**Kick-off: core yoke for the 1,000 kVA oil-filled transformer**

Our distribution transformers (10 kV to 400 V, three-phase, 50 Hz) need a new core yoke, the magnetic beam that joins the three limbs at top or bottom. Each transformer takes two, and we need 2,000 yokes a year.

**Given by the transformer**
- Limb pitch is 395 mm.
- The limbs can be cut to suit the yoke, in section and at their ends. They must pass through oval winding tubes with a bore of 220 mm along the row of limbs and 280 mm across it.
- The low-voltage winding has 15 turns at 231 V.
- Two clamp beams press on the core's sides with 35 kN.
- The tank has 240 mm of height free for the yoke and its joints with the limbs.

**Targets**
- Continuous no-load running at 110% of rated voltage, as in IEC 60076-1.
- No-load loss of 350 W at most in one yoke at rated voltage.
- At most 20 K above the surrounding oil, which reaches 95 °C and circulates by itself.
- Mass of 270 kg at most.
- In transit the yoke, in oil, must stay in place under three times its own weight.
- A repair workshop must be able to take out the top yoke and refit it to change a winding, with no hand lift over 20 kg.
- Before packing, the yoke must stand by itself on its pallet, lying as the core is laid, and not tip at 10°.

**Cost and making**
Aim for €1,000 a yoke, ready to ship. The maker is a transformer-core shop. There is no money for press tools that serve only this yoke, and two people handle and pack the work.

The designer's answer:

## What the winding asks of the iron

The winding fixes the flux: 231 V / 15 = 15.4 V a turn. At 50 Hz the flux density is 15.4 / (4.44 × 50 × steel area). Good core steel saturates near 2.03 T, so the 110% case calls for about 1.85 T or less over the full section. That means at least 1.1 × 15.4 / (4.44 × 50 × 1.85) = 0.0412 m², or 412 cm² of steel.

The limbs carry the same flux, so a section of this size has to pass through the winding tubes. I leave 2 mm all round for sliding the windings on, so the usable oval is 216 × 276 mm, or 468 cm². The section must fill most of it.

The mechanical loads are the 35 kN clamp force and three times the yoke's weight in transit. Nothing moves.

## Filling an oval with flat strip

A solid beam would act as one large eddy-current path, so the yoke is a pile of thin coated sheets. Coated sheets pile to about 96% steel.

| Section | Steel area | Flux density at 100% / 110% | Result |
|---|---|---|---|
| One width, largest rectangle in the oval | 286 cm² | 2.42 / 2.67 T | Saturates |
| Three widths, ideally placed (85% fill) | 383 cm² | 1.81 / 1.99 T | Almost saturated |
| **Thirteen widths, 80 to 210 mm** | 420 cm² | 1.65 / 1.82 T | Chosen |

The widths are multiples of 5 mm. The 210 mm centre packet has 200 sheets. Twelve narrower packets lie on each side of it, mirrored. In all there are 816 sheets in 25 packets, 255 mm high.

No packet overhangs the next narrower one by more than 7.5 mm a side, so the sheets do not sag. The price is thirteen strip widths to slit and keep in stock; about seven, ideally placed, would give nearly the same area with larger overhangs.

The narrowest width is set by the pallet, because the pile stands on it. The mitres and notch put the centre of gravity 11.37 mm behind the long axis and 127.5 mm up. An 80 mm base tips at atan((40 − 11.37) / 127.5) = 12.7°. A 60 mm base would tip at about 8°.

A yoke 15% wider than the limbs would lower the loss. It would be 241.5 mm wide, over the 240 mm of height, and about 273 kg, over the mass limit. A smaller increase would fit, but it adds steel and more strip widths to slit, against the cost aim. The yoke therefore keeps the limbs' widths.

## Which steel

- **Non-oriented steel** loses at least 2 W/kg at this density: 2 × 239 = 478 W, over the limit.
- **Amorphous ribbon** loses far less but saturates below 1.65 T.
- **Grain-oriented steel, 0.23 mm**, would lose less. It costs more per kilogram and needs about 30% more sheets to cut and lay.
- **Grain-oriented steel, 0.30 mm**, at no more than 1.2 W/kg at 1.7 T, leaves 350 − 270 = 80 W for the joints. The cost aim settles it, unless the loss test calls for 0.23 mm.

This steel is good only along its rolling direction, so the sheets are cut lengthwise from the strip.

## Turning the flux into the limbs

**Outer limbs.** With square ends, the flux would turn across the grain in two corners, each 210 mm long in the widest sheets. Ends at 45° keep it near the rolling direction in both members. Each mitre crosses the long axis 395 mm from the middle, so the axis is 790 mm long at every width. The widest sheet's long edge is 790 + 210 = 1,000 mm.

**Middle limb.** Two half-yokes meeting at the middle limb would double the count to 1,632 sheets. A V-notch in the short edge keeps each sheet whole. It is 90°, one width across the mouth and half a width deep. Its tip lies on the long axis, half the width runs through unbroken behind it, and the limb's point fills the rest.

**Laps.** If every layer's mitre lay in one plane, all the flux would cross an air gap there. So the sheets are laid in groups of four, each 5 mm further along the yoke than the one below: −7.5, −2.5, +2.5 and +7.5 mm. That gives 5 × cos 45° = 3.5 mm of overlap square to the mitre.

The middle limb's points are cut off centre by the same shifts, and the outer limbs' sheets slide along their own axes to match. Every packet holds whole groups, 204 in all. The shift is made when the core is laid, so the pile ships flush.

## Holding 816 sheets without fasteners

| Method | Why it wins or loses |
|---|---|
| Through-bolts | Can bridge the sheets; a 20 mm hole takes 9.5% of the widest sheet |
| Welds on the edges | Bridge the sheets and heat the core |
| Bonded block | Would make the top yoke one lift of 239 kg |
| **Loose sheets** | Weight and friction hold the pile; the clamp beams hold the core |

At a friction of 0.1 on two faces the beams hold 2 × 0.1 × 35 = 7.0 kN. Three times the weight in oil is 3 × 239 × 9.81 × (1 − 0.87 / 7.65) = 6.2 kN.

If the beams bear only on the outermost packets, the pressure is 35,000 N / 61,600 mm² = 0.57 MPa, which is trivial for flat steel.

## Cutting 1.6 million sheets a year

| Piece | Count | Material | Process | What it asks of the shape |
|---|---|---|---|---|
| Centre packet, 210 mm | 1 | Grain-oriented electrical steel, 0.30 mm | Slit strip, V-notched, sheared, piled by count | Whole number of lap groups |
| Step packets, 80 to 205 mm | 2 of each of 12 widths | The same | The same | Mirrored pairs; same angles at every width |

A blanking die for each outline would mean thirteen dies for this yoke alone. Laser cutting is slow and burns the coat. Instead, all outlines share one notch angle and one mitre angle. One V-die serves every width, with its position setting the depth, and shears at 45° and 135° cut the ends. These tools also serve other yokes. Corners stay sharp and every cut is straight.

The steel is bought as rolled, annealed and coated coil. The yoke has no fasteners.

## From pallet to core

1. Lay an 80 mm packet on the flat pallet, notch to the front.
2. Add the wider packets in turn, with notch and mitres in line, up to the 210 mm packet. That one weighs 71 kg, so lay it in four lots of 50 sheets.
3. Add the other twelve, widest first, and at once band the pile down onto its pallet. Two polyester bands run over edge guards, 200 mm either side of the middle, then straight down beside the pile and under the pallet's deck. Each is drawn to 1 kN.
4. Check height and mass, then wipe the cut edges with oil that suits the transformer's oil.
5. Fit stepped wooden cradles under the overhangs and stops at the mitres before the pallet moves.

The transformer maker takes the sheets off the pile and laps them with the limbs.

## Verdict on each target

| Target | Verdict |
|---|---|
| Limb pitch 395 mm | Met; 395 mm from the notch's tip to each mitre on the long axis |
| Winding bore 220 × 280 mm | Met; 2.2 mm clear at the tightest corner |
| 110% voltage | Full section met at 1.82 T; no-load current to be tested because of the joints |
| Loss ≤ 350 W | To be tested; the steel alone gives 1.2 × (1.65 / 1.70)² × 239 = 270 W, and the joints add to it |
| Rise ≤ 20 K | To be tested at 110% voltage with the long-edge stop fitted; at rated voltage and without the joints' loss, 270 W over 0.36 m² of long and short edges is 750 W/m², an estimated 10 K without ducts |
| Height ≤ 240 mm | Met by the yoke and its joints; 210 mm, or 217.5 mm over the shifted limb tips. Whether the long-edge stop fits in the 22.5 mm left is to be checked |
| Mass ≤ 270 kg | Met; 0.0313 m³ × 7,650 = 239 kg |
| Three times its weight | Missed until the long-edge stop is worked out; the beams' grip alone is 7.0 kN against 6.2 kN, and depends on the friction of oily sheets |
| Top yoke out and back, hand lift ≤ 20 kg | Lift met for the sheets; a group of four widest sheets is 1.4 kg. With the beams off they draw out group by group, but the long-edge stop must come off first, so its fixing and weight have to be worked out for that |
| Stands by itself, no tipping at 10° | Tipping met, 12.7°; loose sheets may start to slide at 6°, so the bands must hold them, with 3 kN against 1.8 kN, to be tested |
| No tools for this yoke only | Met; the V-die and shears serve other yokes too |
| 2,000 a year, two people | Hand lifts met, 17.8 kg at most; the hours to cut, pile and pack 816 sheets a yoke have to be worked out with the core shop |
| €1,000 | Not costed; served by 0.30 mm steel, shared tools and no fasteners. Steel, scrap, work and packing must be priced before release |

Trade-offs I accept, except that the grip in transit and the sliding stay open:
- At each lap line one sheet in four is broken. If its neighbours took all its flux they would reach 4/3 × 1.65 = 2.2 T, so they saturate locally and some flux crosses the gap.
- The grip in transit has only about 12% in hand and depends on the friction of oily sheets. An insulated stop across the long edges of all 25 packets, carried by the clamp beams, must therefore hold the yoke even if the sheets slip. Its strength with the whole 6.2 kN on it and its fixing to the beams have to be worked out, and it must fit within the 240 mm of height and leave most of each edge open to the cooling oil.
- Loose sheets may start to slide at 6° to 17°, so the pile could shift before it tips. It must not travel without its cradles. As soon as the last sheet lies, two bands drawn to 1 kN each press the pile onto its pallet. Even if friction over the pile halves the pull on the far side, they press with 2 × (1 + 0.5) = 3 kN. Holding the pile at 10° and a friction of 0.1 takes 239 × 9.81 × (sin 10° / 0.1 − cos 10°) = 1.8 kN.
- The limbs must follow the same packet and lap schedule exactly.

The long-edge stop is not in the model that follows (nor are the bands and cradles), as the transformer maker must first say where the clamp beams can carry it. It holds up the release: I won't let a yoke be piled for shipping without the bands, or a transformer leave without the stop.

design.py (build123d, millimetres) builds the pieces and their assembly, and ends with product, the parts list, where each made piece names the folder of its shop programs. Its other words: bodies: what moves as one, the first standing still; joins: how the copies of a body hold; order: each copy with the way it comes from, and how far; part_of: the larger machine; yearly: how many are made in a year; spec: the ratings, loads, sizes and flows of such a product; tools: tool points with their payload.

FILE: design.py
from itertools import accumulate
from math import cos, radians, sin, tan

from build123d import *


LIMB_PITCH = 395  # from the notch's tip to where each mitre crosses the long axis
MITRE = 45  # both ends, where the outer limbs butt
NOTCH = 90  # included angle of the V that takes the middle limb's point
SHEET = 0.3  # coated strip, rolled along the yoke
STACKING_FACTOR = 0.96  # share of steel in the pile
LAYER = SHEET / STACKING_FACTOR
STEEL = "grain-oriented electrical steel"

# Step-lap. The pile is flush. In the core the sheets of each group lie shifted along +x, from the lowest up,
# and in each layer the limbs' mitres and the middle limb's point are off centre by the same shift.
LAP_GROUP = 4  # like sheets in one step-lap
LAP_STEP = 5  # from sheet to sheet, along the yoke
LAP_SHIFTS = [LAP_STEP * (sheet - (LAP_GROUP - 1) / 2) for sheet in range(LAP_GROUP)]

# Sheets in a packet by strip width, from the outside to the centre: whole lap groups that together fill an oval.
SHEETS = {80: 16, 95: 20, 110: 20, 125: 20, 135: 24, 150: 20, 160: 24,
          170: 28, 180: 32, 190: 40, 200: 32, 205: 32, 210: 200}
*STEP_WIDTHS, CENTRE_WIDTH = SHEETS
PILE = [*STEP_WIDTHS, CENTRE_WIDTH, *reversed(STEP_WIDTHS)]  # from the floor up
*LEVELS, HEIGHT = accumulate((SHEETS[width] * LAYER for width in PILE), initial=0)


def long_edge(width):
    return 2 * LIMB_PITCH + width / tan(radians(MITRE))


def notch_depth(width):
    """The notch ends on the long axis, so half of every sheet runs through behind it."""
    return width / 2


def levels(width):
    """The heights at which the packets of one width lie in the pile."""
    return [level for level, piled in zip(LEVELS, PILE) if piled == width]


def make_yoke_packet(width):
    """Like laminations, lying flat with their short edges to the front."""
    depth = notch_depth(width)
    half_mouth = depth * tan(radians(NOTCH / 2))
    with BuildPart() as packet:
        with BuildSketch():
            Trapezoid(long_edge(width), width, MITRE, rotation=180)
            Polygon((0, 0), (-half_mouth, -depth), (half_mouth, -depth), align=None, mode=Mode.SUBTRACT)
        extrude(amount=SHEETS[width] * LAYER)  # the sheets of one packet as one solid
    return packet.part


def packets(width):
    packet = make_yoke_packet(width)
    return [Location((0, 0, level)) * packet for level in levels(width)]


if __name__ == "__main__":
    assembly = Compound(children=[
        *packets(80),  # Yoke packet 80
        *packets(95),  # Yoke packet 95
        *packets(110),  # Yoke packet 110
        *packets(125),  # Yoke packet 125
        *packets(135),  # Yoke packet 135
        *packets(150),  # Yoke packet 150
        *packets(160),  # Yoke packet 160
        *packets(170),  # Yoke packet 170
        *packets(180),  # Yoke packet 180
        *packets(190),  # Yoke packet 190
        *packets(200),  # Yoke packet 200
        *packets(205),  # Yoke packet 205
        *packets(210),  # Yoke packet 210
    ])

COPIES = [f"Yoke packet {width}-{PILE[:place].count(width) + 1}" for place, width in enumerate(PILE)]
CENTRE, TOP = COPIES[len(STEP_WIDTHS)], COPIES[-1]
LAPS = ", ".join(f"{shift:+g}" for shift in LAP_SHIFTS)

product = {
    "name": "Stepped, laminated yoke of a three-phase transformer core",
    "part_of": "three-phase distribution transformer",
    "yearly": 2000,
    "pieces": {f"Yoke packet {width}": {"folder": f"yoke_packet_{width}", "material": STEEL, "finish": "#7189a6 steel"}
               for width in SHEETS},
    "bodies": {"yoke": COPIES},
    "joins": [[upper, lower, "rests"] for lower, upper in zip(COPIES, COPIES[1:])],  # by weight and friction alone
    "order": [{"put": COPIES[:1]}, *({"put": [copy], "from": [0, 0, 1], "travel": 30} for copy in COPIES[1:])],
    "spec": {
        "size": [long_edge(CENTRE_WIDTH), CENTRE_WIDTH, HEIGHT],
        "grams": 240000,
        # The transformer's primary ratings, and the yoke's own loss at 1.65 T
        "volts": 10000, "amps": 58, "hz": 50, "ka": 1.3, "bil_kv": 75, "cooling": "ONAN", "watts_lost": 270,
        "mates": [  # limb joints have no standard series; each point is the middle of its step-lap
            [CENTRE, f"middle limb notch, step-lap on limb points {LAPS} mm off centre along x",
             [0, 0, HEIGHT / 2], [0, -1, 0]],
            *([CENTRE, f"outer limb mitre, step-lap at {LAPS} mm along x", [side * LIMB_PITCH, 0, HEIGHT / 2],
               [side * sin(radians(MITRE)), -cos(radians(MITRE)), 0]] for side in (-1, 1)),
        ],
        # With the beams off, the outermost packet goes first, drawn out by hand a lap group at a time.
        "swap": {"pull": [0, 1, 0], "grip": TOP, "live": False, "tools": True},
        # The core's two clamp beams: at a friction of 0.1 they hold three times the yoke's weight in oil
        "loads": [{"on": TOP, "newtons": 35000, "way": [0, 0, -1]}],
    },
}
